Teachers and university labs that build low-cost humanoid robots need a right hand that can hold everyday objects and make clear gestures, such as counting or thumbs up. The product is a 3D-printed humanoid robot hand with four fingers and a thumb that can swing across the palm. The same pull must always give the same pose. With the drives slack, the hand must open by itself, even palm down. It works indoors and will be knocked, so a finger must be replaceable with hand tools.

It is a cheap product. The maker is a small print shop that assembles by hand. Its printers take only rigid filament.

The arm is fixed. It has six winch servos, each pulling a 0.8 mm cord through a 4 × 2 mm tube. The tubes leave under the wrist. The forearm swings the hand ±45° about a cross axis and needs:
- 17.4 mm bosses with faces 50 mm apart, and a wrist end within 20 mm of the axis;
- on the little-finger side, a socket 10.4 mm across flats, tapering to a 5 mm slot, 11.5 mm deep;
- on the thumb side, an 8 mm bore, 6 mm deep;
- an M2 screw point 11.2 mm above the axis.

| Target or limit | Value |
|---|---|
| Hands a year | 100 |
| Payload in a wrap grip | 0.5 kg |
| Load on one straight fingertip, palm up | 5 N |
| Finger curl, all joints added | at least 220° |
| Thumb swing across the palm | at least 80° |
| Cord pull at servo stall, without damage | 45 N |
| Cord travel available | 45 mm |
| Cord drag overcome when opening palm down | 0.7 N |
| Wrist axis to longest fingertip | at most 210 mm |
| Width at the knuckle axles | at most 110 mm |
| Thickness, thumb apart | at most 35 mm |
| Mass | at most 300 g |

# The design

## What six cords have to do

Five digits and a thumb swing share six cords, so each finger gets one and the thumb gets two. Each finger can thus curl alone, for counting or thumbs up. Three load cases size the hand:

- **Payload:** 0.5 kg is 5 N. I let one finger or the thumb carry all of it.
- **Stall:** 45 N stays in a cord while the digit is blocked.
- **Opening:** the hand faces down and the cord drags.

## Three joints on one pull

| Finger drive | Result |
|---|---|
| A cord for each joint | Twelve cords for the fingers alone; the arm has six |
| One cord, joints free | Wraps objects well, but friction decides which joint closes first, so gestures vary |
| One cord, joints coupled by two rods | One pose for each cord position; chosen |

The axles are 35 and 30 mm apart, and the padded tip reaches 89 mm from the knuckle. Each rod crosses its link from above one axle to below the next, so both joints bend the same way. The joints swing 85°, 90° and 74.5°, or 249.5° together.

The cord runs about 8.5, 7.6 and 6.7 mm above the three axles. Arm times angle gives 8.5 × 1.48 + 7.6 × 1.57 + 6.7 × 1.30 = 33 mm of travel. The cord lifts off the curled joints, so I estimate 38 mm.

Torques at stall, before friction:

| Motion | Needed for 5 N | Given by 45 N |
|---|---|---|
| Finger in a wrap grip, load at the end of the middle link | 5 × (65 + 30) mm = 0.48 N m | 45 × 24 mm = 1.1 N m |
| Thumb bent 40°, load at the tip | 5 × (72 + 0.9 × 34) mm = 0.51 N m | 45 × 15 mm = 0.7 N m |
| Thumb swing, load at the tip | 5 × 97 mm = 0.49 N m | 45 × 11.7 mm = 0.53 N m |

The second term in each bending case is the coupled joint's share. The levers are those of straight digits, which are the longest. Fully open, the thumb gives only about 0.5 N m.

## Opening without a second set of cords

Return cords would need more servos. Twelve tubes at 4.2 mm pitch would also take 11 × 4.2 + 4 = 50.2 mm, and the wrist block is 48.6 mm wide. Springs open the joints instead.

A strong spring at the knuckle gives 24 N mm when open. A light one at the middle joint gives 7 N mm and is small enough for straight rods to pass. Palm down, the finger's weight takes about 11 N mm, and the cord's effective arm is 17 mm. The spare pull is (24 + 0.7 × 7 − 11) / 17 = 1 N.

## A joint inside a 21 mm finger

Each joint is a head between two cheeks. Two 2 × 5 × 2.3 mm ball bearings are pressed into the head, and an M2 screw is the axle. The knuckle's 20 mm screw sets the finger's width at 20.8 mm. At the middle joint the cheek under the head is thin, so the screws there have low cylindrical heads that do not wedge it.

Axle screws are turned in only until their heads seat, so no clamping force passes through the balls. Thread lock keeps that setting.

A 5 N load on a straight tip rests on stops, not on the cord. At the knuckle, 5 × 89 / 8.8 = 51 N bears on a shoulder 12 mm wide and 2.3 mm high, about 1.8 MPa. Lugs in the outer forks stop the other two joints at both ends. They also hold the rod's pin 0.2 mm from each side of the rod.

The cord slides on lips of 5 mm radius, six times its diameter.

## Turning the thumb across the palm

A cord on a crank of 11.7 mm radius would keep only 11.7 × cos 45° = 8.3 mm of arm at the ends of a 90° swing, or 0.37 N m. A drum keeps its arm throughout. A 20 mm drum would give 45 × 9.7 mm = 0.44 N m, which is too little, so the drum is 24 mm across.

The rotator turns in two bearings 30 mm apart. A third bearing on its axle is a pulley that leads the bending cord past the axis, so the swing takes up little of that cord. A palm tooth in a hub notch stops both ends. A strong spring turns the thumb back.

## A palm that gathers the tubes

Closed tunnels would have to be threaded blind round their bends. Open grooves in the back let each tube be slid over its cord and laid in. A clipped cover closes them. Each tube ends on a step in a barbed socket; a stalled cord puts 45 / 9.4 mm² = 4.8 MPa into its wall.

The six tubes leave side by side in 26 mm. The palm is 20 mm thick, the length of the M2 × 20 screws that hold the fingers from behind. The wrist end follows the forearm's sizes. Two M3 nuts also sit in the back.

## Pieces and how they are made

Aluminium links of the same volume would weigh 2.7 / 1.27 = 2.1 times as much and need milling. PETG keeps the hand light, and filament printing needs no tools for thirteen rigid shapes at 100 hands a year. The soft pads cannot be printed here, so they are moulded.

| Pieces | Material, process | What it asks of the shape |
|---|---|---|
| Palm, back cover, bearing cap | PETG, printed | Haunched groove roofs; clips print upright, so their strain must stay low |
| 4 finger bases; 4 each of proximal links, middle links and tips; thumb rotator, link and tip | PETG, printed, then drilled; bearing seats reamed | Undercuts for the reamer's lead; links lie on their backs, with layers along the load |
| 8 finger rods, 1 thumb rod | PETG, printed flat and solid, drilled | Flat sides |
| 19 pads | TPU, injection moulded | Draft on deep plugs; cores in the palm pad's plugs |
| 6 strong and 5 light springs | Spring steel wire, coiled | Two sizes for the whole hand |
| 31 bearings, 39 M2 screws, 42 nuts, 6 PTFE tubes, 6 fluorocarbon cords | Bought | Tight nut pockets |

## Building it and changing a finger

1. Build each finger from its base outward: bearings, spring and rod into a head, then the next link over them.
2. Thread and knot the cord, then plug in the pads.
3. Build the thumb on its rotator, lay it in the palm, push it home and screw on the cap.
4. Slide each finger into its seat and fit one screw from the back.
5. Plug in the palm pad, slide the tubes over the cords and clip on the cover.

To change a finger, pry off the cover at its two notches, free the cord at the servo and remove one screw.

## Verdicts and weak spots

| Target | Verdict |
|---|---|
| 100 a year, cheap | Printing suits it; the seven pad moulds, the bought parts and the hand assembly are still to be costed |
| 0.5 kg in a wrap grip | Torque suffices before friction, barely for the thumb swing, which misses once friction counts; bending to be tested |
| 5 N on a straight tip | Knuckle stop at 1.8 MPa; outer stops to be tested |
| Finger curl 220° | Met: 249.5° |
| Thumb swing 80° | Met: 90° |
| 45 N stall without damage | Missed at the bearings |
| Cord travel 45 mm | Estimated 38 mm; to be tested |
| Opening against 0.7 N | Estimated 1 N on fingers, 0.85 N on the thumb; to be tested. The thumb swing's spring gives 24 / 11.7 = 2.1 N when open, less the pull that the thumb's weight takes, which has to be worked out before release |
| Reach 210 mm | Met: about 186 mm |
| Knuckle width 110 mm | Met: about 95 mm |
| Thickness 35 mm | Met: 29.3 mm, at the wrist ear |
| Mass 300 g | Estimated 230 g; to be weighed |
| Same pose for the same pull | Coupled by rods; eye play to be tested |
| Finger changed with hand tools | Met: one screw, but the cord must be rethreaded |
| Arm interface | Made to the given sizes. The soft palm pad's edge stays 19.6 mm from the wrist axis; a pad 1 mm longer would reach 20.4 mm, 0.4 mm too far, and could rub on the forearm |

The small bearings are the price of a slim finger. I estimate that a stalled wrap grip loads one middle-joint bearing to twice its static rating, and a stalled fist to three times. The servos must not be left stalled. Before release the middle joints need bearings that stand a stalled fist, such as plain bushes on smooth pins, and the loads on the other joints' bearings have to be worked out. Bushes drag more, and the fingers have only 0.3 N of opening pull to spare.

The rods turn on screw threads, so they are wear parts. The cords slide on bare print, and in a fist perhaps a third of the pull reaches the tip. The thumb swing has only 8 % spare torque before friction, and its return spring takes from over half to nearly all of that. Before release the drum therefore needs a larger radius, and a stronger return spring, because the cord's drag then acts on a longer arm. Both have to be worked out from the measured drag and the thumb's weight; the drum will take more room in the palm. None of these changes is in the model yet: it still has ball bearings in the middle joints, and the 24 mm drum with its present return spring.

design.py (build123d, millimetres) builds the pieces and their assembly, and ends with product, the parts list, where each made piece names the folder of its shop programs. Part 1 of 2:

FILE: design.py
"""Right hand of a printed humanoid robot: four rod-coupled fingers and an opposable thumb, closed by six cords and opened by springs."""

import math
from collections import defaultdict, namedtuple
from functools import cache

from build123d import *


# ---- Standard parts
SCREW_D, SCREW_HEAD, SCREW_HOLE, SINK_D = 2, 4.48, 2.2, 4.6  # ISO 10642 M2
NUT_AF, NUT_H = 4, 1.6  # ISO 4032 M2
NUT_FROM_TIP = NUT_H + 0.3  # every screw passes through its nut
LOW_HEAD_D, LOW_HEAD_H, LOW_HEAD_SEAT = 3.8, 1.3, 3.9  # DIN 7984 M2, where a thin cheek or an inner ring lies under the head; its counterbore prints snug, so the head carries load too
PIVOT_HOLE = 2.05  # holes of the axles and rod pins, and the rods' eyes: drilled in line after printing
NUT3_AF, NUT3_H, SCREW3_HOLE = 5.5, 2.4, 3.3  # ISO 4032 M3
BEARING_D, BEARING_W, INNER_RING_D, RACE_D = 5, 2.3, 3, 3.9  # ball bearing 682ZZ, 2 x 5 x 2.3
SHIELD_D, SHIELD_SINK = 4.2, 0.1  # its shields lie under the faces of its rings
SEAT_D, PUSH_SEAT_D = 4.97, 5.2  # its seat, reamed for a press fit or left as printed, 0.1 to 0.2 smaller, for a push fit
RUN_OUT_D, RUN_OUT_L = 5.3, 0.45  # printed undercut at the foot of a seat, for the reamer's lead
RELIEF_D = 4  # the shoulder of a seat meets the outer ring only
GRIP, SOFT_GRIP = 0.04, 0.2  # interference of the nuts; of the pads' plugs
CORD_D, CHANNEL_D, KNOT_D = 0.8, 1.8, 3.4  # a cord; its bore, and the bore for its knot
TUBE_D, TUBE_BORE = 4, 2  # PTFE Bowden tube: a stalled servo's 45 N put 4.8 MPa into its wall, and into its end on the socket's step

# preload: degrees by which a spring is wound when its joint is open; slot: the room for its coil, 0.3 or more longer than the coil when wound. Wire EN 10270-1 DH, with turns enough to last under a servo's strokes
Spring = namedtuple("Spring", "wire r coils pitch leg preload slot")
# Each digit has one of each: together they lift it palm down, and still draw its cord with about 1 N. A strong one also turns the thumb back
STRONG_SPRING = Spring(wire=0.65, r=3.45, coils=8, pitch=0.66, leg=12.5, preload=140, slot=6.3)  # 24 to 40 N mm; 6 long when wound
LIGHT_SPRING = Spring(wire=0.45, r=1.7, coils=10, pitch=0.46, leg=13, preload=115, slot=5.5)  # 7 to 13 N mm; small enough for straight rods to pass; 5.1 long when wound
COIL_PLAY = 0.2  # round a coil

# ---- Digits. x runs toward the wrist from the first axle, z toward the pads.
FULLNESS = 4.5  # of the section: 2 is an ellipse
GAP, SEAM, EDGE = 0.3, 0.4, 0.7  # beside a head; behind a cheek; chamfers
HEAD_FRONT, BROW_R, BROW_FACET, FACET_R = 7.3, 6.3, 4, 1.5  # a head's reach beyond its axle; its upper corner, which is a facet at the fingertip
FORK_CORNER, CHEEK_CORNER = 1.6, 4
NUT_TURN = -12
CORD_Y = -3.7  # the cord runs beside the rods
CORD_DEPTH = 2.7  # roof of its tunnel under a pad
LIP_R, LIP_ANGLE = 5, 48  # the lips on which it slides: six diameters in radius, 11 MPa under 45 N, and steeper at their ends than the cord of a curled joint
SADDLE_DEPTH, SADDLE_R = 0.6, 6  # a shallow saddle on each head keeps it nearly straight
ROD_T, ROD_HALF, EYE_R = 3.4, 2.4, 2.8  # coupling rods: straight, and even about their line of pull, so that it does not bend them
ROD_SLOT, ROD_SLOT_END, ROD_SLOT_FLOOR = 3.8, 8.4, -1  # their slot in a head
EYE_ROOM = 1.3  # at least, behind an eye: its corners clear the slot's round end
WAIST_END = 14  # from a rod's eye: where its waist runs out
PIN_SEAT = 5.2  # head of the M2 x 10 in a joint head, from the middle
PIN_NUT = 10 - PIN_SEAT - NUT_FROM_TIP
# Two lugs in a fork carry a rod's pin close beside the rod, and stop the joint at both ends. They swing round the head's boss
BOSS_R, LUG_TOP, LUG_LEAD, LUG_SLANT = 4, 2.8, 21, 15  # a lug's top, above the pin; the angles from the pin to its front and to its inner face

# A joint is a head on the inner link, between the two cheeks of the outer link's fork. From its axle:
#   top: the palm side; half: the head's flank; bevel: where the shoulder's chamfer starts; heel: where the shoulder meets the back
#   cheek: its radius; floor: of the fork; screw, seat: length of the screws, and their heads; rod_in: pin of the rod that ends here
#   low_head: its screws have low cylindrical heads, and seat is their underside
#   rod_out, rod, notch: pin of the rod that starts here; its waists, where it passes this coil and the next (place from the eye, half height); where the roof of its tunnel begins
#   spring, tilt, coil: the spring round the axle; the slope of its legs; how far its coil is lifted off the axle, away from the rod
#   gap: beside the head, wider where a flank is printed on supports; web, stop: the fork's web and its end, which meets the head when a joint without lugs is straight
Joint = namedtuple("Joint", "at top bevel half cheek floor screw seat swing rod_out rod rod_in spring tilt coil low_head heel web stop notch gap",
                   defaults=[None, None, None, None, 0, 0, False, 4.4, -7.7, 4, 11, GAP])
KNUCKLE = Joint(at=(0, 0), top=8.7, bevel=9, half=6, cheek=10.7, floor=10, screw=20, seat=10.2, swing=85, rod_out=(4.3, 5.5), rod=[(5.8, 1.7), (5.8, 1.6)],
                spring=STRONG_SPRING, tilt=5, coil=-1.6, heel=7)
MIDDLE = Joint(at=(-35, 0.9), top=7.8, bevel=8.7, half=5.6, cheek=10.7, floor=9, screw=16, seat=7.3, low_head=True, swing=90, rod_out=(3.2, 4.8), rod=[(4.7, 1.3), (5.8, 2.2)], rod_in=(4.8, -4.8),
               spring=LIGHT_SPRING, tilt=30, coil=0.2)
END = Joint(at=(-65, 1.8), top=6.9, bevel=7.5, half=4.7, cheek=10, floor=8.1, screw=16, seat=7.9, swing=74.5, rod_in=(4.8, -4.8))
THUMB_BASE = Joint(at=(0, 0), top=7.3, bevel=9.8, half=5.6, gap=0.5, cheek=9.5, floor=8.6, screw=20, seat=10.1, swing=80, rod_out=(5.1, 4.5), rod=[(6.2, 1.2), (5.6, 1.8)],
                   spring=LIGHT_SPRING, tilt=15, coil=-0.25, heel=12, web=-8.3, stop=7.5, notch=15)
THUMB_END = Joint(at=(-38, 0), top=7.3, bevel=9.8, half=6, cheek=9.7, floor=8.6, screw=20, seat=10, swing=72, rod_in=(4.3, -5.5),
                  spring=STRONG_SPRING, tilt=25, coil=1.5, heel=7.5, web=-8.3, stop=5.2)
THUMB_REST = 7  # the thumb's tip is bent this far when open

# Sections of the digits: x, half width, back
FINGER_ROWS = [(38, 10.4, -10), (24, 10.4, -10), (10, 10.4, -10), (-4, 10.4, -10), (-18, 10.4, -10),
               (-32, 10.1, -9.9), (-46, 9.6, -9.5), (-60, 8.7, -8.7), (-74, 8, -7.3), (-88, 6.8, -2.2)]
THUMB_ROWS = [(15, 10.4, -12), (0, 10.4, -12.4), (-15, 10.4, -12.5), (-30, 10.4, -12.3), (-45, 10.3, -11.5)]
THUMB_TIP_ROWS = [(12, 10.3, -12), (0, 10.3, -11.7), (-12, 10.1, -11.2), (-24, 9.3, -8.9), (-36, 7.6, -4.6)]

# Tips, from the last axle. start: where the palm side begins to fall; half: of the nose between its facets; tuck: of its chin, in 20; rear, pad_half, rear_half: of its pad; wall: where the cord enters
Tip = namedtuple("Tip", "top start half tuck rear pad_half rear_half wall")
FINGER_NOSE = Tip(top=END.top, start=-15.4, half=5.4, tuck=12, rear=-9.2, pad_half=6.2, rear_half=4.2, wall=-END.floor)
THUMB_NOSE = Tip(top=6.6, start=-25.2, half=6.7, tuck=4, rear=-8.4, pad_half=8.1, rear_half=6.1, wall=-9.1)
NOSE, PAD_DROP = [(0, 0), (-4, -2.4), (-7, -9.5)], 9.2  # how the palm side falls, and how far the pad follows it
PAD_END_BEVEL = 7.5  # from where it begins to fall: the pad's end is bevelled from here, so that an edge rides over it

# A finger's base, and its seat in the palm
BASE_END = 37
BASE_HALF, BASE_FLOOR, SEAT_PLAY = 8.2, -5.7, 0.15
SEAT_FRONT, SEAT_TOP, SEAT_CORNER, SEAT_WALL, KNUCKLE_ROOM = 14.7, 6.3, 5.5, 12.6, 10.6
MOUNT_X = 24  # the screw that holds a finger
CORD_ENTRY, CORD_DIVE = (5, KNUCKLE.top + CORD_D / 2), 33  # the cord dives straight through the base
BASE_CORD = [(CORD_ENTRY[0] + (CORD_ENTRY[1] - z) / math.tan(math.radians(CORD_DIVE)), CORD_Y, z) for z in (CORD_ENTRY[1], BASE_FLOOR)]
CORD_SWEEP = 12  # in the palm it levels out over this length, into the line of its tube

# ---- Pads
PAD_T, PAD_CROWN, PAD_EDGE = 2.1, 24, 1.1
SEAT_CROWN, PAD_SINK, TIP_PAD_SINK = 30, 0.1, 0.2  # their undersides
Pad = namedtuple("Pad", "top front rear half front_half rear_half")
BASE_PAD = Pad(KNUCKLE.top, front=10.5, rear=35, half=9.4, front_half=5.2, rear_half=7.6)
PROXIMAL_PAD = Pad(KNUCKLE.top, front=-25.4, rear=-11, half=9.6, front_half=5.3, rear_half=7.4)
MIDDLE_PAD = Pad(KNUCKLE.top, front=-56.3, rear=-44.8, half=8.7, front_half=4.9, rear_half=6.4)
THUMB_PAD = Pad(THUMB_BASE.top, front=-29.6, rear=-11.5, half=9, front_half=5.5, rear_half=7.2)
RAIL_Y, RAIL_W, RAIL_DEPTH, TIP_PLUG_Y = 6.4, 1.8, 3.4, 1.2  # plugs under the digits' pads
KEEL_Y, KEEL = 1.9, [(-8, 0.75), (-4.8, 0.75), (-3.4, 1.5), (-2.6, 1.5)]  # a dovetail holds the curl of a tip's pad to the nose, down to its end: x from where the nose begins, half width
TAB_L, TAB_W, TAB_T = 0.8, 3.4, 0.8  # two low tabs stand out behind the pads of the links and the fingertips
PLUG_L, PLUG_W, PLUG_DEPTH = 11, 3, 2.7  # plugs under the palm's pad
DRAFT = 1  # of the plugs; those of the links' pads stand under 3 high, and need all their grip
CORE_D, CORE_PITCH = 1.2, 2.4  # four core pins in each plug of the palm's pad keep its face from sinking
PLUG_BARB, BARB_RAMP, BARB_TO_TIP = 0.2, 0.6, 0.9  # a ridge round each socket bites into its plug

# ---- Palm. x runs from the wrist axis toward the forearm, y toward the thumb.
BACK, TOP, WRIST_Z = 4.5, 24.5, 13
FINGER_Z = TOP - KNUCKLE.top
MOUNT_NUT_Z = TOP - NUT_FROM_TIP  # nuts of the five screws from the back
FINGERS = {"little": (-83.4, -37.9, 18), "ring": (-93.8, -14, 10), "middle": (-97.2, 11.8, 0), "index": (-93.4, 37.4, -10)}  # knuckle, and the angle of the fan
PALM_FRONT, PALM_CREASE = BASE_END + SEAT_PLAY, 52  # from a knuckle: the end of its seat; where the little finger's wall turns toward the wrist
PALM_SIDE = 10  # outer walls, from the middle of the little and the index finger
PALM_SLOTS = [(-46, -22.2, 108), (-54.2, -5.8, 100), (-56.6, 11.9, 90), (-54.2, 26, 80), (-41, 10.3, 102), (-28.9, -18.2, 35),
              (-26.4, 1.7, 15), (-7.9, -7.2, 35), (-2, 11.6, 0), (12.6, 7.6, 90), (12.6, -5.6, 90)]  # x, y, angle
PALM_PAD_T, PALM_PAD_END, PALM_PAD_HALF, PALM_PAD_CORNER, PALM_PAD_EDGE = 2, 14.8, 14.3, 1.5, 1  # its rounded end stays within 20 of the wrist axis
PALM_PAD_FRONT = [(-38.9, 17.2), (-44, 19.6), (-45.3, 22.4), (-43.8, 29.2), (-54.8, 35.6), (-57.8, 20.8), (-59.6, 19),
                  (-59.5, 3.3), (-58.2, 2), (-55, -16.4), (-50.6, -15.7), (-45.6, -31.2), (-33.4, -25), (-16.7, -14.6)]
M3_NUTS = [(-8, -16.6), (-8, 18)]

# The bay round the thumb: its rim, the foot of its slope, and the notch beside the index finger
THUMB_BAY = [(-14.8, 14.5), (-17.9, 9), (-22.4, 6), (-29.8, 4.1), (-34, 3.9), (-36.9, 7), (-38.5, 12.7), (-39.5, 18)]
THUMB_BAY_FOOT = [(-17.4, 15.5), (-19.7, 10.6), (-23.6, 9.3), (-29.5, 8.4), (-32.5, 8.6), (-34.3, 10.2), (-35.5, 13.6), (-36.5, 18.4)]
INDEX_NOTCH = [(-30, 16), (-39.2, 17.6), (-41.7, 19), (-44.8, 23.1), (-49.9, 25.4)]
BAY_FOOT_Z, BAY_MOUTH_X = 19, -24

# The wrist. The hand swings 45 degrees each way about the y axis of its two bosses, on the forearm's shaft and bearings.
WRIST_R, WRIST_HALF, WRIST_EDGE, WRIST_NECK = 20, 24.3, 10, -15
BOSS_D, BOSS_Y = 17.4, 25
SOCKET_AF, SOCKET_SLOT, SOCKET_TAPER, SOCKET_DEPTH = 10.4, 5, 6.5, 11.5
PIVOT_D, PIVOT_DEPTH = 8, 6  # bore for the forearm's pivot on the thumb side
EAR_Z, EAR_CENTRE, EAR_R, EAR_T, EAR_NUT_Y = 24.2, (-0.7, 23.2), 6.1, 3, -12.7
RECESS_Y, RECESS_R, RECESS_END = -15.5, 15.5, [(0, 19), (22, 7.1)]  # its wall, its curved floor, its sloping floor
RIM_Z, RIM_FRONT, RIM_WALL, RIM_CORNER = 26.5, -9.1, 1.8, 1.6
SMALL_EDGE = 0.5  # chamfer of the palm's face, behind the fingers and round the notch, and of its flanks beside them
RIM = [(RIM_FRONT, -14), (-6.5, -12.7), (-4.5, -11.2), (-2.9, -8.9), (0, -7.7), (2.6, -8.8), (4.9, -11.4), (7.4, -13.4)]

# ---- Thumb. The rotator's x is its axis, from its end at the wrist.
ROTATOR = Pos(-18.3, 18.7, 14.5) * Rot(0, 0, -15)
THUMB = Pos(-23.9, 49.1, 15) * Rot(0, 0, -90) * Rot(0, 10, 0) * Rot(60, 0, 0)
OPPOSITION = 90
# The neck from the thumb's base to the drum, in the thumb's axes: x, half width, back, palm side, fullness of the back, shift across
NECK_ROWS = [(-11, 10.4, -12.4, 7.3, 4.5, 0), (0, 10.4, -12.4, 8, 3.5, 0), (10.5, 10.4, -11.2, 9, 2.1, 0.1),
             (17, 10.8, -8.8, 9.2, 2.3, 1.8), (23, 8.5, -5.5, 8.4, 2.3, 3.9), (28, 5.5, -2.5, 7, 2.3, 4)]
HUB_R, HUB_CORE, TOOTH = 8.6, 5.6, (235, 270)  # a tooth of the palm runs in a notch of the hub, and stops the opposition at both ends
DRUM_R, DRUM_FROM, DRUM_TO = 12, -3.5, -11.5
GROOVE_X, GROOVE_W, GROOVE_ARC = -7, 1.5, 130
KNOT_ANGLE, TROUGH_END, TROUGH_NECK = 75, (-9.4, 12.8, 9.5), 3.5  # the groove runs on into a trough
KNOT_SEAT = (-12.6, 10.6, -3)  # from its end a closed bore goes down through the neck, and widens here for the knot
CONE_R, CONE_END, CONE_END_R, SPIGOT_END, SPIGOT_R = 9.5, -22, 4.2, -26, 2.4
HUB_END, HUB_BOSS_END, HUB_BOSS_R, HUB_BOSS_END_R = 0.1, 1.6, 4.6, 3.4  # a boss on the hub carries the lower bearing, and has the nut of its screw right behind it
INDEX_FACE, INDEX_CORNER, END_GAP = -32.3, 9.3, 0.5  # the palm's face at the upper end; its faces at the lower end stand this far off drum, hub and boss
PULLEY_X, COIL_X, UPPER_NUT_X = -18.3, -4.5, -15.5  # on the axle
LOWER_NUT_X = COIL_X + STRONG_SPRING.slot / 2
SLOT_WAY, PULLEY_MOUTH = 208, (115, 255)  # side slots and the spring's leg; the cord's way out; from y toward z
LOWER_BEARING_X, PUSH_HOME = HUB_BOSS_END + GAP, 3.9  # the lower bearing is pushed home against a shoulder, which takes the thrust of a grip
HEAD_ROOM_D, HEAD_ROOM_L, END_PLAY = 4.3, 1.8, 0.1  # behind each end bearing, for the head of its screw; between the upper one and the cap's lip
CAP_END, CAP_TOP, CAP_SCREW, HOUSING_R = -38.5, 3, (-35.4, 5.8), 5
THUMB_HEAD_CORD = [(3, CORD_Y, THUMB_BASE.top + 0.7), (14.5, CORD_Y, THUMB_BASE.top - 2.3)]  # the bending cord dips into the neck
PULLEY_CORD, NECK_BEND = (PULLEY_X, 0, -(BEARING_D + CORD_D) / 2 - 0.05), 6  # and runs on round the lip in one bend, then straight, to the underside of the pulley

# ---- Tubes and back cover
TUBE_Z, TUBE_OUT_Z, TUBE_END, TUBE_SOCKET = 7.6, 2.3, 17, 8
TUBE_LANE, TUBE_PITCH, TUBE_RIB = -10.4, 4.2, 1.1  # they leave side by side; a rib parts the last from the bundle
GROOVE_D, GROOVE_HAUNCH = TUBE_D + 0.3, 1.2  # the haunches carry the printed roof
SOCKET_D, TUBE_PINCH, TUBE_BARBS = 4.1, 3.7, (1.5, 4.5)  # two pairs of barbs in the upright flanks of each socket pinch the tube oval
THUMB_CORD_ENTRY = (PULLEY_X, -9.6, -3.8)  # in the rotator's axes: where the bending cord enters the palm
RAMP_FROM, RAMP_TO = -7, 16
# The opposition cord leaves the drum in the plane of its groove, goes through a flared mouth into the palm, round behind the bay and over the thumb's tube
LEAVE_ANGLE, LEAVE_RUN, LAND_RUN, BAY_BEND = 130, 16, 2, 5  # where it leaves, from y toward z; from there to its first corner; from its second corner to the socket; radius of both
FLARE_D, FLARE_FROM, FLARE_TO = 3.6, 5.5, 9.5  # from where it leaves; the mouth takes the cord from the trough of the opposed thumb too
ROOF_FROM, SOCKET_DIP = RAMP_FROM + 4, 18  # the grooves' roof falls from here, where its tube comes out of a sloping socket
COVER_T, COVER_LIP, COVER_END, COVER_NEAR, COVER_FAR, COVER_SLOPE = 1.5, 1.3, 8, -21.7, 22.5, 58
CLIP_T, CLIP_W, CLIP_Z, CLIP_HEAD, CLIP_PLAY = 1.8, 6, 16.5, 2.8, 1
BARB, BARB_RISE = 0.6, 0.45  # each catch slopes, holds about 8 N, and lets go when the cover is pried up at its two notches
CLIPS = [(-46, -18, 195), (-54.9, 10.4, 230), (-19.5, -18, 290), (1, 16.6, 90)]  # x, y, the way that the barb points
PEGS, PEG_D, PEG_H, PEG_PLAY = [(3, -15.2), (-66, -2)], 3, 2.4, 0.25  # they locate the cover: the first in a hole, the second in a slot
PRY_W, PRY_H = 8, 0.8


# ---- Tools for modelling

def finger_frame(name):
    x, y, fan = FINGERS[name]
    return Pos(x, y, FINGER_Z) * Rot(0, 0, fan)


def spot(frame, x, y, z=0):
    return (frame * Pos(x, y, z)).position


def way(frame, x, y, z):
    return (spot(frame, x, y, z) - frame.position).normalized()


def plan(frame, x, y):
    return tuple(spot(frame, x, y))[:2]


def polar(r, angle):
    return r * math.cos(math.radians(angle)), r * math.sin(math.radians(angle))


def axle(joint):
    return Pos(joint.at[0], 0, joint.at[1])


def across(sketch, y0, y1):
    """A side view (x, z), extruded from y0 to y1."""
    return extrude(Plane.XZ.offset(-y0) * sketch, amount=y1 - y0, dir=(0, 1, 0), mode=Mode.PRIVATE)


def block(x0, x1, y0, y1, z0, z1):
    return Solid.make_box(x1 - x0, y1 - y0, z1 - z0, Plane(origin=(x0, y0, z0)))


def turned(profile):
    """A body of revolution about z from its (radius, z) corners."""
    with BuildPart() as body:
        with BuildSketch(Plane.XZ):
            Polygon(*profile, align=None)
        revolve(axis=Axis.Z)
    return body.part


def hexagon(flats, height):
    with BuildPart() as body:
        with BuildSketch():
            RegularPolygon(flats / 2, 6, major_radius=False)
        extrude(amount=height)
    return body.part


def pipe(path, d):
    with BuildPart() as body:
        with BuildSketch(Plane(path @ 0, z_dir=path % 0)):
            Circle(d / 2)
        sweep(path=path)
    return body.part


ALONG, UP, DOWN = Vector(1, 0, 0), Vector(0, 0, 1), Vector(0, 0, -1)
TO_NEAR, TO_FAR, ALONG_X, FLIPPED = Rot(90, 0, 0), Rot(-90, 0, 0), Rot(0, 90, 0), Rot(180, 0, 0)  # z toward -y, +y, +x, -z
MOUNT_SCREW, MOUNT_NUT = Pos(MOUNT_X, 0, BACK - FINGER_Z) * FLIPPED, Pos(MOUNT_X, 0, MOUNT_NUT_Z - FINGER_Z)


def countersink(depth, above=6, hole=SCREW_HOLE):
    """For a screw whose head lies in z = 0."""
    r = hole / 2
    return turned([(0, -depth), (r, -depth), (r, r - SCREW_HEAD / 2), (SINK_D / 2, (SINK_D - SCREW_HEAD) / 2), (SINK_D / 2, above), (0, above)])


def counterbore(depth):
    """For a low head that bears on z = 0. Above the head it opens into a chamfered bore."""
    r, snug, top = PIVOT_HOLE / 2, LOW_HEAD_SEAT / 2, LOW_HEAD_H
    return turned([(0, -depth), (r, -depth), (r, 0), (snug, 0), (snug, top), (SINK_D / 2, top + 0.2), (SINK_D / 2, top + 0.7), (3.4, top + 2.1), (0, top + 2.1)])


def nut_pocket(depth=6):
    return hexagon(NUT_AF - GRIP, depth)


def nut_slot():
    """For a nut that is pushed in sideways, from +x."""
    half = (NUT_AF - GRIP) / 2
    with BuildPart() as slot:
        with BuildSketch(Plane.XY.offset(GRIP / 2)):
            RegularPolygon(half, 6, major_radius=False)
            Rectangle(20, 2 * half, align=(Align.MIN, Align.CENTER))
        extrude(amount=NUT_H - GRIP)
    return slot.part


def bearing_seat():
    """Mouth in z = 0, with a lead-in, and an undercut at the shoulder."""
    r, wide, foot = SEAT_D / 2, RUN_OUT_D / 2, RUN_OUT_L - BEARING_W
    return turned([(0, -BEARING_W), (wide, -BEARING_W), (wide, foot), (r, foot + wide - r), (r, -0.3), (r + 0.5, 0.2), (0, 0.2)])


def ring_cone(height):
    """Stands on z = 0 and bears on an inner ring."""
    return turned([(0.5, -0.2), (2.2, -0.2), (2.2, 0), (INNER_RING_D / 2, height), (0.5, height)])


def section(x, half, back, top, back_fullness=FULLNESS):
    middle, high = (top + back) / 2, (top - back) / 2
    points = []
    for k in range(32):
        c, s = polar(1, k * 360 / 32 - 90)
        fullness = FULLNESS if s > 0 else back_fullness
        r = (abs(c) ** fullness + abs(s) ** fullness) ** (-1 / fullness)
        points.append(Vector(x, half * r * c, middle + high * r * s))
    return Wire([Edge.make_spline(points, periodic=True, parameters=list(range(33)))])


def skin(rows, top):
    return Solid.make_loft([section(*row, top) for row in rows])


@cache
def finger_skin():
    return skin(FINGER_ROWS, KNUCKLE.top)


def leg_y(spring):
    return spring.coils * spring.pitch / 2


def leg_slot(spring, x0, x1, y0, y1, high):
    """About the axis of a spring. Its floor is the ledge on which a leg lies."""
    ledge = -spring.r - spring.wire / 2
    return block(x0, x1, y0, y1, ledge, ledge + high)


def coil_room(spring):
    return spring.r + spring.wire / 2 + COIL_PLAY


# ---- Features of a joint: a head on the inner link, a fork on the outer one

def coil_place(j):
    return axle(j) * Rot(0, -j.tilt, 0) * Pos(0, 0, j.coil)


def pin_angle(j):
    return math.degrees(math.atan2(j.rod_in[1], j.rod_in[0]))


def lug(j):
    """Side view of a fork's lugs. Their flat inner face passes the head's boss as the link is put on"""
    front, inner, top = pin_angle(j) - LUG_LEAD, pin_angle(j) - LUG_SLANT, j.rod_in[1] + LUG_TOP
    reach, (nx, nz) = BOSS_R + 0.25, polar(1, inner)
    with BuildSketch() as side:
        Polygon(polar(reach / math.cos(math.radians(front - inner)), front), polar(j.web / math.sin(math.radians(front)), front), (0, -14), (14, -14), (14, top), ((reach - nz * top) / nx, top), align=None)
    return side.sketch


def lug_way(j):
    """The room in which they swing. Its roof stops the straight joint, and its front face, the head's chin, the curled one"""
    chin, top = pin_angle(j) - LUG_LEAD - j.swing, j.rod_in[1] + LUG_TOP
    with BuildSketch() as side:
        Polygon((0, 0), polar(25, chin), (0, -40), (25, -25), (25, top), (0, top), align=None)
        Circle(BOSS_R, mode=Mode.SUBTRACT)
    return side.sketch


def round_head(j):
    """What is cut away round the head, and all beyond it."""
    shoulder = j.cheek + SEAM
    upper = j.top + SEAM if j.rod_in else shoulder - SEAM
    with BuildSketch() as beside:
        Circle(shoulder)
        Polygon((-140, -20), (j.heel, -20), (j.heel, -10), (shoulder - SEAM, 0), (upper, 2), (upper, 20), (-140, 20), align=None)
    with BuildPart() as head:
        with BuildSketch(Plane.XZ) as side:
            with Locations((-HEAD_FRONT, -HEAD_FRONT)):
                Rectangle(30, HEAD_FRONT + j.top + 0.1, align=Align.MIN)
            fillet(side.vertices().group_by(Axis.Y)[0].sort_by(Axis.X)[0], HEAD_FRONT)
            brow = side.vertices().group_by(Axis.Y)[-1].sort_by(Axis.X)[0]
            if j is END:
                chamfer(brow, BROW_FACET)
                fillet(side.vertices().filter_by(lambda corner: corner.X < 0 and corner.Y > 1), FACET_R)
            else:
                fillet(brow, BROW_R)
        extrude(amount=j.half, both=True)
        chamfer(head.faces().filter_by(Plane.XZ).edges(), EDGE)
        if j.rod_in:
            add(across(lug_way(j), -10, 10), mode=Mode.SUBTRACT)
        else:
            add(block(j.stop, 20, -j.half, j.half, -20, 0))
    with BuildPart() as waste:
        add(across(beside.sketch, -20, 20))
        add(head.part, mode=Mode.SUBTRACT)
    return axle(j) * waste.part


def shoulder_chamfers(j):
    r, y = j.cheek + SEAM, j.bevel
    return [axle(j) * turn * turned([(0, y), (r - 0.05, y), (r + 1.8, y + 3), (0, y + 3)]) for turn in (TO_NEAR, TO_FAR)]


def corner_chamfers(j):
    """They carry a finger's shoulder chamfers on round the upper corners of its section."""
    rim, wires = section(0, j.bevel + 2 * EDGE, FINGER_ROWS[0][2], KNUCKLE.top), []
    for t, run_out in [(0.27, 0), (0.31, 0), (0.35, 0), (0.38, 0), (0.4, 0.3), (0.415, 0.9)]:
        point, out = rim @ t, (rim % t).cross(ALONG)
        x = math.sqrt((j.cheek + SEAM) ** 2 - (point.Z - j.at[1]) ** 2) if j.rod_in else j.cheek
        corner = point + ALONG * (j.at[0] + x) + out * run_out
        wires.append(Wire.make_polygon([corner + ALONG * back + out * high for back, high in [(-0.4, -EDGE - 0.4), (2 * EDGE, EDGE), (-0.4, EDGE)]]))
    far = Solid.make_loft(wires)
    return [far, far.mirror(Plane.XZ)]


def seat_mouths(j):
    return [axle(j) * Pos(0, -j.half, 0) * TO_NEAR, axle(j) * Pos(0, j.half, 0) * TO_FAR]


def spring_room(j):
    """Pocket of the coil, slot of the fixed leg, and the fan in which the moving leg swings. The pocket's floor holds that leg wound until the next link is on"""
    spring, half = j.spring, j.spring.slot / 2
    with BuildSketch() as pocket:
        SlotCenterPoint((-6, 0), (0, 0), 2 * coil_room(spring))
    with BuildSketch() as swing:
        with Locations(Rot(0, 0, -j.swing - math.degrees(j.coil / spring.leg))):
            with Locations((0, spring.wire / 2 + 2 * GAP - spring.r)):
                Rectangle(spring.leg, spring.leg, align=Align.MAX)
        Rectangle(spring.leg, coil_room(spring), align=Align.MAX)
        with Locations((-spring.leg, -coil_room(spring))):
            Rectangle(30, 30, align=(Align.CENTER, Align.MAX), mode=Mode.SUBTRACT)
    return [across(pocket.sketch, -half, half), leg_slot(spring, 0, spring.leg + 0.8, half - 1.6, half, 1.5), across(swing.sketch, -half, 0.1 - ROD_SLOT / 2)]


def head_pin(j):
    """The pin of the rod that starts here."""
    return axle(j) * Pos(j.rod_out[0], 0, j.rod_out[1])


PIN_SCREW = Pos(0, -PIN_SEAT, 0) * TO_NEAR


def head_bores(j):
    """Bearing seats, and the slots and screw of the rod and the spring that start here"""
    cuts = [*[mouth * bearing_seat() for mouth in seat_mouths(j)], axle(j) * TO_FAR * Solid.make_cylinder(RELIEF_D / 2, 10, Plane.XY.offset(-5))]
    if j.rod_in:
        cuts.append(axle(j) * block(-10, 9, -ROD_SLOT / 2, ROD_SLOT / 2, -20, -0.6))
    if j.rod_out:
        end = max(ROD_SLOT_END, j.rod_out[0] + EYE_R + EYE_ROOM)
        with BuildPart() as slot:
            with BuildSketch(Plane.XY.offset(ROD_SLOT_FLOOR)):
                with Locations(((end - 12) / 2, 0)):
                    SlotOverall(end + 12, ROD_SLOT)
            extrude(amount=15)
        cuts += [axle(j) * slot.part, head_pin(j) * PIN_SCREW * countersink(10.5, 1, PIVOT_HOLE), head_pin(j) * Pos(0, PIN_NUT, 0) * TO_FAR * nut_pocket(j.half - PIN_NUT + 0.1)]
    if j.spring:
        cuts += [coil_place(j) * cut for cut in spring_room(j)]
    return cuts


def round_fork(j):
    """What is cut away behind and between the cheeks."""
    inside = j.half + j.gap
    with BuildSketch() as cheek:
        Circle(j.cheek)
        Polygon((-20, -20), (j.stop, -20), (j.stop, 0), (0, 0), (0, 20), (-20, 20), align=None)
        with Locations((0, j.top + 0.05)):
            Rectangle(60, 30, align=(Align.CENTER, Align.MIN), mode=Mode.SUBTRACT)
        fillet(cheek.vertices().group_by(Axis.Y)[-1].sort_by(Axis.X)[-1], CHEEK_CORNER)
    with BuildSketch() as behind:
        Rectangle(140, 36, align=(Align.MIN, Align.CENTER))
        add(cheek.sketch, mode=Mode.SUBTRACT)
    with BuildSketch() as room:
        Circle(j.floor)
        Polygon((-j.floor, 0), (0, 0), (0, -20), (20, -20), (20, 20), (-j.floor, 20), align=None)
        with Locations((j.stop, j.web)):
            Rectangle(30, 20, align=Align.MAX, mode=Mode.SUBTRACT)
    with BuildPart() as waste:
        with BuildSketch(Plane((20 - j.floor, 0, 0))):
            RectangleRounded(40, 2 * inside, FORK_CORNER)
        extrude(amount=15, both=True)
        add(across(room.sketch, -10, 10), mode=Mode.INTERSECT)
        # chamfer round the trough
        with BuildSketch(Plane((20 - j.floor, 0, j.top - EDGE))):
            RectangleRounded(39.8, 2 * inside - 0.2, FORK_CORNER - 0.1)
        extrude(amount=2.5, taper=-40)
        with Locations(Pos(0, -inside, 0) * TO_FAR, Pos(0, inside, 0) * TO_NEAR):
            add(ring_cone(j.gap - 0.05), mode=Mode.SUBTRACT)
        if j.rod_in:
            add([across(lug(j), -10, -ROD_SLOT / 2), across(lug(j), ROD_SLOT / 2, 10)], mode=Mode.SUBTRACT)
        add(across(behind.sketch, -20, 20))
    return axle(j) * waste.part


def fork_pins(j):
    """The axle, and the pin of the rod that ends here."""
    return [axle(j) * Pos(x, 0, z) for x, z in filter(None, [(0, 0), j.rod_in])]


def fork_nut(j):
    return Pos(0, j.screw - j.seat - NUT_FROM_TIP, 0) * TO_FAR * Rot(0, 0, NUT_TURN)


def fork_screw(j):
    return Pos(0, -j.seat, 0) * TO_NEAR


def fork_bores(j):
    """Seats of the heads in the near cheek, nut pockets in the far one, a cradle for the rod's eye, and the ledge for a spring's leg, whose ramp picks the leg up."""
    cuts = []
    for pin in fork_pins(j):
        seat = counterbore(j.screw + 1) if j.low_head else countersink(j.screw + 1, hole=PIVOT_HOLE)
        cuts += [pin * fork_screw(j) * seat, pin * fork_nut(j) * nut_pocket()]
    if j.rod_in:
        cuts.append(fork_pins(j)[1] * TO_FAR * Solid.make_cylinder(EYE_R + 0.25, ROD_SLOT, Plane.XY.offset(-ROD_SLOT / 2)))
    if j.spring:
        ledge, end = -j.spring.r - j.spring.wire / 2, -j.spring.leg - 0.8 - max(j.coil, 0)
        start, roof = -math.sqrt(j.floor ** 2 - (ledge + j.coil) ** 2), ledge + j.spring.r + 1
        with BuildSketch() as pocket:
            Polygon((end, roof), (end, ledge), (start - 0.6, ledge), (start + 1.4, ledge - 1.4), (start + 1.4, roof), align=None)
        cuts.append(coil_place(j) * across(pocket.sketch, -j.spring.slot / 2 - 2 * GAP, -1))
    return cuts


def rod_pins(inner, outer):
    return Vector(inner.at) + Vector(inner.rod_out), Vector(outer.at) + Vector(outer.rod_in)


def rod_tunnel(inner, outer):
    """Room for a rod to swing in its link, and to be pushed through it"""
    a, b = rod_pins(inner, outer)
    rise = (a.Y - b.Y) / (a.X - b.X)
    line = lambda x, off: (x, b.Y + rise * (x - b.X) + off)
    start, notch, top = inner.at[0] - inner.floor + 3, inner.at[0] - inner.notch, inner.at[1] + inner.top
    floor = -EYE_R - 0.9
    with BuildSketch() as tunnel:
        Polygon(line(b.X - 2, floor), line(start, floor), (start, top + 1), (notch, top + 1), (notch, top - 0.9), line(b.X + 2, 5.5), line(b.X - 2, 4), align=None)
    return across(tunnel.sketch, -ROD_SLOT / 2, ROD_SLOT / 2)


def saddle(j, knee, end):
    """Side view of the cord's bed over a head, and of the ramp that falls from knee to end"""
    x, top = j.at[0], j.at[1] + j.top
    level, front = top - SADDLE_DEPTH, x - HEAD_FRONT - 1
    with BuildSketch() as side:
        with BuildLine():
            FilletPolyline((front, level - 2.2), (x - 3, level), (knee, level), end, radius=SADDLE_R)
            Polyline(end, (end[0], top + 4), (front, top + 4), (front, level - 2.2))
        make_face()
    return side.sketch


def saddle_knee(j):
    """In a link it lies behind the pin of the rod, if the head has one."""
    return j.at[0] + (4.5 if j.rod_out else 1)


def lip_length(slope=0, angle=LIP_ANGLE):
    return LIP_R * (math.sin(math.radians(angle)) - math.sin(math.radians(slope)))


def lip(edge, z, out, slope=0, angle=LIP_ANGLE):
    """Side view of what is cut from a roof that ends at (edge, z), facing out along x and rising by slope: an arc that turns up to angle"""
    length, rise = lip_length(slope, angle), math.tan(math.radians(slope))
    start = Vector(edge - out * length, z - length * rise)
    end = Vector(edge, start.Y + LIP_R * (math.cos(math.radians(slope)) - math.cos(math.radians(angle))))
    with BuildSketch() as side:
        with BuildLine():
            TangentArc(start, end, tangent=(out, rise))
            Polyline(end, end + Vector(out * 0.5, 0.5), (edge + out * 0.5, z - GAP), (edge, z - CHANNEL_D / 2), start - Vector(0, CHANNEL_D / 2), start)
        make_face()
    return side.sketch


def cord_tunnel(inner, outer, pad):
    """Straight, under a roof with a lip at each end"""
    top, wall, foot = inner.at[1] + inner.top, inner.at[0] - inner.floor, pad.front + 1.5
    roof, floor = top - CORD_DEPTH, top - CORD_DEPTH - CHANNEL_D
    with BuildSketch() as side:
        add(saddle(outer, saddle_knee(outer), (foot, floor)))
        with Locations((foot, floor)):
            Rectangle(wall + 2 - foot, top + 4 - floor, align=Align.MIN)
        with Locations((pad.front, roof)):
            Rectangle(wall + 0.2 - pad.front, 8, align=Align.MIN, mode=Mode.SUBTRACT)
        add([lip(pad.front, roof, -1), lip(wall, roof, 1)])
    near = -outer.half if outer is END else CORD_Y - CHANNEL_D / 2  # the narrow last head has no room for a wall
    return across(side.sketch, near, CORD_Y + CHANNEL_D / 2)


def cord_under_pad(inner, outer, pad):
    """The cord's way through a link, from its fork to the top of its head."""
    top, wall = inner.at[1] + inner.top, inner.at[0] - inner.floor
    under = top - CORD_DEPTH - CORD_D / 2 - 0.1
    over = top - SADDLE_DEPTH + CORD_D / 2 + 0.1
    return [(x, CORD_Y, z) for x, z in [(inner.at[0] - 2.5, over), (wall, under + 1.1), (wall - lip_length(), under), (pad.front + lip_length(), under), (pad.front, under + 1.3), (saddle_knee(outer) - 0.5, over)]]


def cord_mouth(j, a, b, edge):
    """Leads over a head into the sloping bore from a to b, whose roof begins at edge with a lip"""
    fall = (a[2] - b[2]) / (b[0] - a[0])
    z = lambda x: a[2] - (x - a[0]) * fall
    slope, half = math.degrees(math.atan(fall)), CHANNEL_D / 2 * math.hypot(1, fall)
    with BuildSketch() as mouth:
        add(saddle(j, a[0] - (j.top - SADDLE_DEPTH + half + 0.05 - a[2]) / fall, (edge - 1, z(edge - 1) - half - 0.05)))
        Polygon((edge - 1, z(edge - 1)), (edge, z(edge)), (edge, j.top + 4), (edge - 1, j.top + 4), align=None)
        add(lip(edge, z(edge) + half + 0.05, -1, slope, max(LIP_ANGLE, slope + 20)))
    return across(mouth.sketch, CORD_Y - CHANNEL_D / 2 + 0.1, CORD_Y + CHANNEL_D / 2 - 0.1)


def bore(start, toward, profile):
    """A turned profile, from start toward a point."""
    return Plane(start, z_dir=Vector(toward) - Vector(start)).location * turned(profile)



def crown(top, r):
    """A cylinder along x whose highest line is at top."""
    return Solid.make_cylinder(r, 200, Plane(origin=(-100, 0, top - r), x_dir=(0, 0, -1), z_dir=(1, 0, 0)))


def under_pad(pad):
    return crown(pad.top - PAD_SINK, SEAT_CROWN)


def pad_outline(pad):
    with BuildSketch() as outline:
        corners = [(pad.front, pad.front_half), (pad.front + 4.5, pad.half), (pad.rear - 3, pad.half), (pad.rear, pad.rear_half)]
        Polygon(*[(x, -y) for x, y in corners], *corners[::-1], align=None)
        fillet(outline.vertices(), 2)
    return outline.sketch


def plug(length, width, depth, socket=False, draft=DRAFT):
    """Hangs from z = 0, and has a lead-in. Its socket is a little narrower and deeper, and barbed."""
    with BuildPart() as part:
        if socket:
            barb = BARB_TO_TIP - depth
            for top, bottom, taper in [(0, barb + BARB_RAMP, 0), (barb + BARB_RAMP, barb, math.degrees(math.atan(PLUG_BARB / BARB_RAMP))), (barb, -depth - GAP, 0)]:
                with BuildSketch(Plane.XY.offset(top)):
                    SlotOverall(length - SOFT_GRIP, width - SOFT_GRIP)
                extrude(amount=bottom - top, taper=taper)
        else:
            with BuildSketch():
                SlotOverall(length, width)
            extrude(amount=-depth, taper=draft)
            chamfer(part.faces().sort_by(Axis.Z)[0].edges(), 0.3)
    return part.part


def pad_rails(pad, socket=False):
    rail = plug(pad.rear - pad.front - 6, RAIL_W, RAIL_DEPTH + 0.3, socket, draft=0)
    return [Pos((pad.front + pad.rear) / 2 + 1, y, pad.top + 0.1) * rail for y in (-RAIL_Y, RAIL_Y)]


def tab_width(pad):
    return min(TAB_W, pad.rear_half - 1.8)


def tab_y(pad):
    return pad.rear_half - tab_width(pad) / 2 - 0.4


def pad_tabs(pad):
    with BuildSketch() as tabs:
        with Locations((pad.rear + TAB_L, -tab_y(pad)), (pad.rear + TAB_L, tab_y(pad))):
            RectangleRounded(3, tab_width(pad), 0.5, align=(Align.MAX, Align.CENTER))
    return tabs.sketch


def pad_seat(pad):
    with BuildPart() as seat:
        with BuildSketch(Plane.XY.offset(pad.top - 5)):
            add([pad_outline(pad), pad_tabs(pad)])
            offset(amount=0.1)
        extrude(amount=7)
        add(under_pad(pad), mode=Mode.SUBTRACT)
        add(pad_rails(pad, socket=True))
    return seat.part


def raised_tabs(pad):
    with BuildPart() as tabs:
        with BuildSketch(Plane.XY.offset(pad.top - 5)):
            add(pad_tabs(pad))
        extrude(amount=10)
        add(crown(pad.top - PAD_SINK + TAB_T, SEAT_CROWN), mode=Mode.INTERSECT)
    return tabs.part


def link_pad(pad):
    with BuildPart() as part:
        with BuildSketch(Plane.XY.offset(pad.top - 5)):
            add(pad_outline(pad))
        extrude(amount=10)
        add(crown(pad.top - PAD_SINK + PAD_T, PAD_CROWN), mode=Mode.INTERSECT)
        fillet(part.faces().sort_by(Axis.Z)[-1].edges(), PAD_EDGE)
        add(raised_tabs(pad))
        add(under_pad(pad), mode=Mode.SUBTRACT)
        add(pad_rails(pad))
    return part.part


def make_base_pad():
    return link_pad(BASE_PAD)


def make_proximal_pad():
    return link_pad(PROXIMAL_PAD)


def make_middle_pad():
    return link_pad(MIDDLE_PAD)


def make_thumb_pad():
    return link_pad(THUMB_PAD)


def nose_profile(tip, out=0.0, cutter=False):
    """Side view of a tip about its axle, out beyond its surface. As a cutter it runs out steeply above the tip and tucks in below."""
    (x0, z0), (x1, z1), (x2, z2) = [(tip.start + dx, tip.top + dz) for dx, dz in NOSE]
    rise, tuck = (0.5, tip.tuck) if cutter else (0, -2)
    with BuildSketch() as profile:
        with BuildLine():
            Spline((x0 + rise, z0 + out + rise), (x1 - 0.8 * out, z1 + 0.6 * out), (x2 - out, z2), tangents=[(-1, -0.6 * rise), (-0.1, -1)])
            Polyline((x2 - out, z2), (x2 - out + tuck, z2 - 20), (20, z2 - 20), (20, z0 + out + 20 * rise), (x0 + rise, z0 + out + rise))
        make_face()
    return TO_NEAR * profile.sketch.face().outer_wire()


def nose(tip):
    """The end of a tip, with a facet at each side of the pad."""
    side = nose_profile(tip, cutter=True)
    return Solid.make_loft([Pos(shift, y, 0) * side for y, shift in [(-tip.half - 6, 9), (-tip.half, 0), (tip.half, 0), (tip.half + 6, 9)]], ruled=True)


def crowned_nose(tip, out, reach=15):
    side, fall = nose_profile(tip, out), reach ** 2 / (2 * PAD_CROWN)
    return Solid.make_loft([Pos(fall / 2, -reach, -fall) * side, side, Pos(fall / 2, reach, -fall) * side])


def under_tip_pad(tip):
    return crowned_nose(tip, -TIP_PAD_SINK)


def tip_plug(tip, socket=False):
    return Pos((tip.start + tip.rear) / 2 - 1, TIP_PLUG_Y, tip.top + 0.2) * plug(tip.rear - tip.start - 1, RAIL_W, RAIL_DEPTH + 1, socket)


def tip_pad_outline(tip):
    with BuildSketch() as outline:
        corners = [(-50, tip.rear_half), (tip.start, tip.pad_half), (tip.rear - 3, tip.pad_half), (tip.rear, tip.rear_half)]
        Polygon(*[(x, -y) for x, y in corners], *corners[::-1], align=None)
        fillet(outline.vertices(), 2)
    return outline.sketch


def tip_keel(tip, socket=False):
    """It slides down into its slot as the pad is plugged in"""
    grip, end = SOFT_GRIP / 2 * socket, tip.top - PAD_DROP - GAP * socket
    side = [(tip.start + x - grip, half - grip) for x, half in KEEL]
    with BuildPart() as keel:
        with BuildSketch(Plane.XY.offset(tip.top)):
            Polygon(*[(x, KEEL_Y - y) for x, y in side], *[(x, KEEL_Y + y) for x, y in side[::-1]], align=None)
        extrude(amount=end - tip.top, taper=DRAFT / 2)
    return keel.part


def below_tip_pad(tip):
    """All that lies beyond the pad's end and its bevel."""
    end, x = tip.top - PAD_DROP, tip.start - PAD_END_BEVEL
    with BuildSketch() as side:
        Polygon((-60, -30), (30, -30), (30, end), (x, end), (x - 2.5, end + 2.5), (-60, end + 2.5), align=None)
    return across(side.sketch, -20, 20)


def tip_pad(tip):
    """It curls over the end of the tip."""
    with BuildPart() as keel:
        add(tip_keel(tip))
        add(crowned_nose(tip, PAD_T / 2), mode=Mode.INTERSECT)
    with BuildPart() as part:
        with BuildSketch(Plane.XY.offset(tip.top - PAD_DROP - 3)):
            add(tip_pad_outline(tip))
        extrude(amount=20)
        add(crowned_nose(tip, PAD_T - PAD_SINK), mode=Mode.INTERSECT)
        walls = part.faces().filter_by(lambda face: abs(face.normal_at().Z) < 0.001)
        face = part.faces().filter_by(lambda face: face.normal_at().Z > 0.001)
        fillet([edge for edge in face.edges() if edge in walls.edges()], PAD_EDGE)
        if tip is FINGER_NOSE:
            add(raised_tabs(tip))
        add(under_tip_pad(tip), mode=Mode.SUBTRACT)
        add([tip_plug(tip), keel.part])
        add(below_tip_pad(tip), mode=Mode.SUBTRACT)
    return part.part


def tip_cord(tip):
    """From the mouth of a tip's bore to the knot."""
    return [(tip.wall, CORD_Y, tip.top - CORD_DEPTH - CHANNEL_D / 2), (tip.start + 0.5, CORD_Y + 0.6, tip.top - 4.8)]


def cord_in_tip(tip):
    """From the knot to the head of the last joint."""
    mouth, knot = map(Vector, tip_cord(tip))
    return [tuple(knot), tuple(mouth + (knot - mouth).normalized() * 3 + Vector(0, 0, 0.4)), tuple(mouth + Vector(0, 0, 1.2)), (tip.wall + 5.5, CORD_Y, tip.top + 0.2)]


def tip_features(tip):
    """Seat and sockets of the pad, and the stepped bore in which the cord's knot lies, with a lip at its mouth"""
    with BuildPart() as seat:
        with BuildSketch(Plane.XY.offset(tip.top - PAD_DROP - 0.1)):
            add(tip_pad_outline(tip._replace(rear=tip.rear + TAB_L + 0.1, pad_half=tip.pad_half + 3, rear_half=tip.rear_half + 3)))
        extrude(amount=20)
        add(under_tip_pad(tip), mode=Mode.SUBTRACT)
    mouth, knot = map(Vector, tip_cord(tip))
    r, deep = CHANNEL_D / 2, (knot - mouth).length
    profile = [(0, -0.6), (r, -0.6), (r, deep), (KNOT_D / 2, deep), (KNOT_D / 2, deep + 9), (0, deep + 9)]
    slope = math.degrees(math.asin((mouth.Z - knot.Z) / deep))
    return [seat.part, tip_plug(tip, socket=True), tip_keel(tip, socket=True), bore(mouth, knot, profile), across(lip(mouth.X, mouth.Z + r + 0.05, 1, slope), CORD_Y - r + 0.1, CORD_Y + r + 0.1)]


def make_fingertip_pad():
    return tip_pad(FINGER_NOSE)


def make_thumb_tip_pad():
    return tip_pad(THUMB_NOSE)


# ---- Finger

def seat_wall(play=0.0, end=BASE_END + 5):
    """Side view of the palm's walls beside a finger base."""
    with BuildSketch() as wall:
        Polygon((SEAT_FRONT - play, BACK - FINGER_Z), (end, BACK - FINGER_Z), (end, SEAT_TOP + play), (SEAT_FRONT - play, SEAT_TOP + play), align=None)
        fillet(wall.vertices().group_by(Axis.X)[0].sort_by(Axis.Y)[-1], SEAT_CORNER + play)
    return wall.sketch


def base_end():
    """What is cut away behind a finger base; the chamfer leads it into its seat."""
    with BuildPart() as stub:
        add(block(0, BASE_END, -BASE_HALF - 0.1, BASE_HALF + 0.1, BASE_FLOOR - 0.1, KNUCKLE.top + 0.1))
        chamfer(stub.faces().sort_by(Axis.X)[-1].edges(), EDGE + 0.1)
    with BuildPart() as waste:
        add(block(BASE_END - EDGE - 0.3, 60, -20, 20, -20, 20))
        add(stub.part, mode=Mode.SUBTRACT)
    return waste.part

def make_finger_base():
    wall = seat_wall(2 * SEAT_PLAY)
    with BuildPart() as base:
        add(finger_skin())
        # flats and floor that lie in the palm's seat
        add([across(wall, BASE_HALF, 20), across(wall, -20, -BASE_HALF)], mode=Mode.SUBTRACT)
        add(block(SEAT_FRONT - 2 * SEAT_PLAY, 60, -20, 20, -20, BASE_FLOOR), mode=Mode.SUBTRACT)
        for cut in [base_end(), round_head(KNUCKLE), *shoulder_chamfers(KNUCKLE), *corner_chamfers(KNUCKLE), *head_bores(KNUCKLE), pad_seat(BASE_PAD)]:
            add(cut, mode=Mode.SUBTRACT)
        # the cord's straight bore
        add(bore(*BASE_CORD, [(0, 2.5), (CHANNEL_D / 2, 2.5), (CHANNEL_D / 2, 31), (0, 31)]), mode=Mode.SUBTRACT)
        add(cord_mouth(KNUCKLE, *BASE_CORD, BASE_PAD.front), mode=Mode.SUBTRACT)
        # the screw from the palm, and its nut under the pad
        with Locations((MOUNT_X, 0, 0)):
            Cylinder(SCREW_HOLE / 2, 30, mode=Mode.SUBTRACT)
        add(MOUNT_NUT * nut_pocket(), mode=Mode.SUBTRACT)
    return base.part


def link(outside, inner, outer, pad, chamfers=()):
    """A link with a fork at one end and a head at the other."""
    with BuildPart() as part:
        add(outside)
        for cut in [round_fork(inner), round_head(outer), *shoulder_chamfers(outer), *chamfers, *fork_bores(inner), *head_bores(outer), rod_tunnel(inner, outer),
                    cord_tunnel(inner, outer, pad), pad_seat(pad)]:
            add(cut, mode=Mode.SUBTRACT)
    return part.part


def make_proximal_link():
    return link(finger_skin(), KNUCKLE, MIDDLE, PROXIMAL_PAD, corner_chamfers(MIDDLE))


def make_middle_link():
    return link(finger_skin(), MIDDLE, END, MIDDLE_PAD, corner_chamfers(END))


def make_fingertip():
    with BuildPart() as tip:
        add(finger_skin())
        add(axle(END) * nose(FINGER_NOSE), mode=Mode.INTERSECT)
        for cut in [round_fork(END), *fork_bores(END), *[axle(END) * cut for cut in tip_features(FINGER_NOSE)]]:
            add(cut, mode=Mode.SUBTRACT)
    return tip.part


def rod_length(inner, outer):
    a, b = rod_pins(inner, outer)
    return (a - b).length


def rod_eyes(inner, outer):
    return [Pos(x, 0, ROD_T / 2) for x in (0, -rod_length(inner, outer))]


def rod(inner, outer):
    """It passes over one coil and under the next with a waist, and its arrow points to the tip"""
    length, ((first, first_half), (last, last_half)), eye = rod_length(inner, outer), inner.rod, EYE_R - 0.1
    stations = [(0, eye), (-first, first_half), (-WAIST_END, ROD_HALF), (WAIST_END - length, ROD_HALF), (last - length, last_half), (-length, eye)]
    with BuildPart() as part:
        with BuildSketch():
            with BuildLine():
                for p, q in zip(stations, stations[1:]):
                    Spline(p, q, tangents=[(-1, 0), (-1, 0)])
                mirror(about=Plane.XZ)
                for x in (0, -length):
                    Line((x, -eye), (x, eye))
            make_face()
            with Locations((0, 0), (-length, 0)):
                Circle(EYE_R)
        extrude(amount=ROD_T / 2, both=True)
        with Locations(*rod_eyes(inner, outer)):
            CounterSinkHole(PIVOT_HOLE / 2, PIVOT_HOLE / 2 + 0.2, counter_sink_angle=90)
        with BuildSketch(Plane.XY.offset(ROD_T / 2)):
            with Locations((-length / 2, 0)):
                Polygon((-1.5, -0.3), (1.5, -0.5), (1.1, 1.1), align=None)
        extrude(amount=-0.4, mode=Mode.SUBTRACT)
    return part.part


def rod_place(inner, outer):
    a, b = rod_pins(inner, outer)
    return Pos(a.X, 0, a.Y) * TO_NEAR * Rot(0, 0, math.degrees(math.atan2(a.Y - b.Y, a.X - b.X)))


def make_lower_rod():
    return rod(KNUCKLE, MIDDLE)


def make_upper_rod():
    return rod(MIDDLE, END)


def make_thumb_rod():
    return rod(THUMB_BASE, THUMB_END)


def torsion_spring(spring):
    """About y. Closing a joint winds it tighter"""
    steps, r, y = 12 * spring.coils, spring.r, leg_y(spring)
    angles = [k * math.pi / 6 for k in range(steps + 1)]
    turns = [Vector(-r * math.sin(a), y - 2 * y * a / angles[-1], -r * math.cos(a)) for a in angles]
    with BuildPart() as part:
        with BuildLine():
            Line((spring.leg, y, -r), turns[0])
            add(Edge.make_spline(turns, tangents=[Vector(-r, 0, 0)] * 2, parameters=angles, scale=False))
            Line(turns[-1], (-spring.leg, -y, -r))
        with BuildSketch(Plane((spring.leg, y, -r), z_dir=(-1, 0, 0))):
            Circle(spring.wire / 2)
        sweep(is_frenet=True)
    return part.part


def make_torsion_spring():
    return torsion_spring(STRONG_SPRING)


def make_light_torsion_spring():
    return torsion_spring(LIGHT_SPRING)


# ---- Thumb

THUMB_TIP = axle(THUMB_END) * Rot(0, THUMB_REST, 0)
ON_ROTATOR = ROTATOR.inverse() * THUMB
END_BEARINGS = [Pos(LOWER_BEARING_X, 0, 0) * ALONG_X, Pos(SPIGOT_END, 0, 0) * Rot(0, -90, 0)]
OPPOSITION_SPRING = Plane((COIL_X, 0, 0), x_dir=(0, *polar(1, SLOT_WAY)), z_dir=(0, *polar(1, SLOT_WAY - 90))).location


def make_thumb_proximal_link():
    return link(skin(THUMB_ROWS, THUMB_BASE.top), THUMB_BASE, THUMB_END, THUMB_PAD)


def make_thumb_tip():
    with BuildPart() as tip:
        add(THUMB_TIP * skin(THUMB_TIP_ROWS, THUMB_NOSE.top))
        add(THUMB_TIP * nose(THUMB_NOSE), mode=Mode.INTERSECT)
        for cut in [round_fork(THUMB_END), *fork_bores(THUMB_END), *[THUMB_TIP * cut for cut in tip_features(THUMB_NOSE)]]:
            add(cut, mode=Mode.SUBTRACT)
    return tip.part


def on_drum(angle):
    """Where the cord lies in the drum's groove."""
    return (GROOVE_X, *polar(DRUM_R - 0.3, angle))


def side_slot(x, thick, wide):
    """From the rotator's axis out to its hidden side."""
    return Rot(SLOT_WAY, 0, 0) * block(x, x + thick, -wide / 2, 20, -wide / 2, wide / 2)


def rotator_nut(x):
    return Rot(SLOT_WAY, 0, 0) * Pos(x, 0, 0) * ALONG_X * Rot(0, 0, 90)


def neck_cord():
    """The bending cord's way from the top of the rotator's head to its pulley."""
    with BuildLine() as path:
        FilletPolyline(*[tuple(spot(ON_ROTATOR, *p)) for p in THUMB_HEAD_CORD], PULLEY_CORD, radius=NECK_BEND)
    return path.wire()


def fan(x0, x1, start, end, r=20):
    """A sector about the rotator's axis."""
    with BuildPart() as sector:
        with BuildSketch(Plane.YZ.offset(x0)):
            Polygon((0, 0), *[polar(r, start + (end - start) * k / 3) for k in range(4)], align=None)
        extrude(amount=x1 - x0, dir=(1, 0, 0))
    return sector.part


def hub_sector(x0, x1, start, end, core):
    """The same, outside a core."""
    with BuildPart() as sector:
        add(fan(x0, x1, start, end))
        add(ALONG_X * Solid.make_cylinder(core, 20, Plane.XY.offset(-10)), mode=Mode.SUBTRACT)
    return sector.part


def make_thumb_rotator():
    leg = leg_y(STRONG_SPRING)
    with BuildPart() as rotator:
        # neck, from the head's section down to the drum
        add(Solid.make_loft([ON_ROTATOR * Pos(0, shift, 0) * section(*row) for *row, shift in NECK_ROWS]))
        for cut in [round_head(THUMB_BASE), *shoulder_chamfers(THUMB_BASE)]:
            add(ON_ROTATOR * cut, mode=Mode.SUBTRACT)
        split(bisect_by=Plane.YZ, keep=Keep.BOTTOM)
        chamfer(rotator.faces().filter_by(Plane.YZ).edges().filter_by(GeomType.BSPLINE), EDGE)
        # drum, cone and spigot
        add(ALONG_X * turned([(0, DRUM_FROM), (DRUM_R - 0.5, DRUM_FROM), (DRUM_R, DRUM_FROM - 0.5), (DRUM_R, DRUM_TO + 0.6), (DRUM_R - 0.6, DRUM_TO), (CONE_R, DRUM_TO),
                              (CONE_END_R + 0.8, CONE_END + 0.8), (CONE_END_R, CONE_END), (SPIGOT_R, CONE_END), (SPIGOT_R, SPIGOT_END + 0.3), (INNER_RING_D / 2, SPIGOT_END), (0, SPIGOT_END)]))
        # rib over the bending cord's bore, where it passes from the neck into the cone
        add(bore(PULLEY_CORD, spot(ON_ROTATOR, *THUMB_HEAD_CORD[1]), [(0, 3), (CHANNEL_D / 2 + 1.2, 3), (CHANNEL_D / 2 + 1.2, 11), (0, 11)]))
        # hub; the ends of its notch are the stops of the opposition
        add(ALONG_X * turned([(0, DRUM_FROM - 1), (HUB_R, DRUM_FROM - 1), (HUB_R, HUB_END - EDGE), (HUB_R - 0.6, HUB_END), (HUB_BOSS_R, HUB_END), (HUB_BOSS_END_R, HUB_BOSS_END), (0, HUB_BOSS_END)]))
        add(hub_sector(DRUM_FROM, 1, TOOTH[0] - OPPOSITION, TOOTH[1], HUB_CORE), mode=Mode.SUBTRACT)
        add(Pos(HUB_BOSS_END, 0, 0) * ALONG_X * ring_cone(GAP))
        # groove of the opposition cord, and its trough
        with BuildSketch(Plane.XY * Rot(KNOT_ANGLE, 0, 0)):
            with Locations((GROOVE_X, DRUM_R + 0.4)):
                SlotOverall(2.6, GROOVE_W, rotation=90)
        revolve(axis=Axis.X, revolution_arc=GROOVE_ARC, mode=Mode.SUBTRACT)
        mouth, r = Vector(on_drum(KNOT_ANGLE + 4)), CHANNEL_D / 2
        deep = (Vector(TROUGH_END) - mouth).length
        add(bore(mouth, TROUGH_END, [(0, 0), (r, 0), (r, TROUGH_NECK), (1.5, TROUGH_NECK), (1.5, deep), (1.1, deep + 1), (0, deep + 1.5)]), mode=Mode.SUBTRACT)
        # stepped bore for its knot, flared where the cord turns into it
        deep = (Vector(KNOT_SEAT) - Vector(TROUGH_END)).length
        add(bore(TROUGH_END, KNOT_SEAT, [(0, 0), (1.4, 0), (1.4, 1.5), (r, 2.8), (r, deep), (KNOT_D / 2, deep), (KNOT_D / 2, deep + 10), (0, deep + 10)]), mode=Mode.SUBTRACT)
        # bore of the two axle screws; side slots for the upper nut, the pulley, and the spring with both its legs, through which the lower nut reaches its pocket; the bending cord's way
        for cut in [rotator_nut(UPPER_NUT_X) * nut_slot(), rotator_nut(LOWER_NUT_X - 1) * nut_pocket(NUT_H + 1),
                    side_slot(COIL_X - STRONG_SPRING.slot / 2, STRONG_SPRING.slot, 2 * coil_room(STRONG_SPRING)),
                    OPPOSITION_SPRING * leg_slot(STRONG_SPRING, -STRONG_SPRING.leg - 0.8, 0, -STRONG_SPRING.slot / 2, -leg + 0.7, 1.5),
                    Pos(0, *polar(STRONG_SPRING.r - 0.9, SLOT_WAY)) * fan(COIL_X + leg - 0.7, COIL_X + STRONG_SPRING.slot / 2, SLOT_WAY - OPPOSITION, SLOT_WAY),
                    pulley_room(),
                    Solid.make_cylinder(PIVOT_HOLE / 2, 30, Plane((LOWER_BEARING_X + 1, 0, 0), z_dir=(-1, 0, 0))),
                    pipe(neck_cord(), CHANNEL_D), ON_ROTATOR * cord_mouth(THUMB_BASE, *THUMB_HEAD_CORD, THUMB_BASE.cheek + 0.1),
                    *[ON_ROTATOR * cut for cut in head_bores(THUMB_BASE)]]:
            add(cut, mode=Mode.SUBTRACT)
    return rotator.part
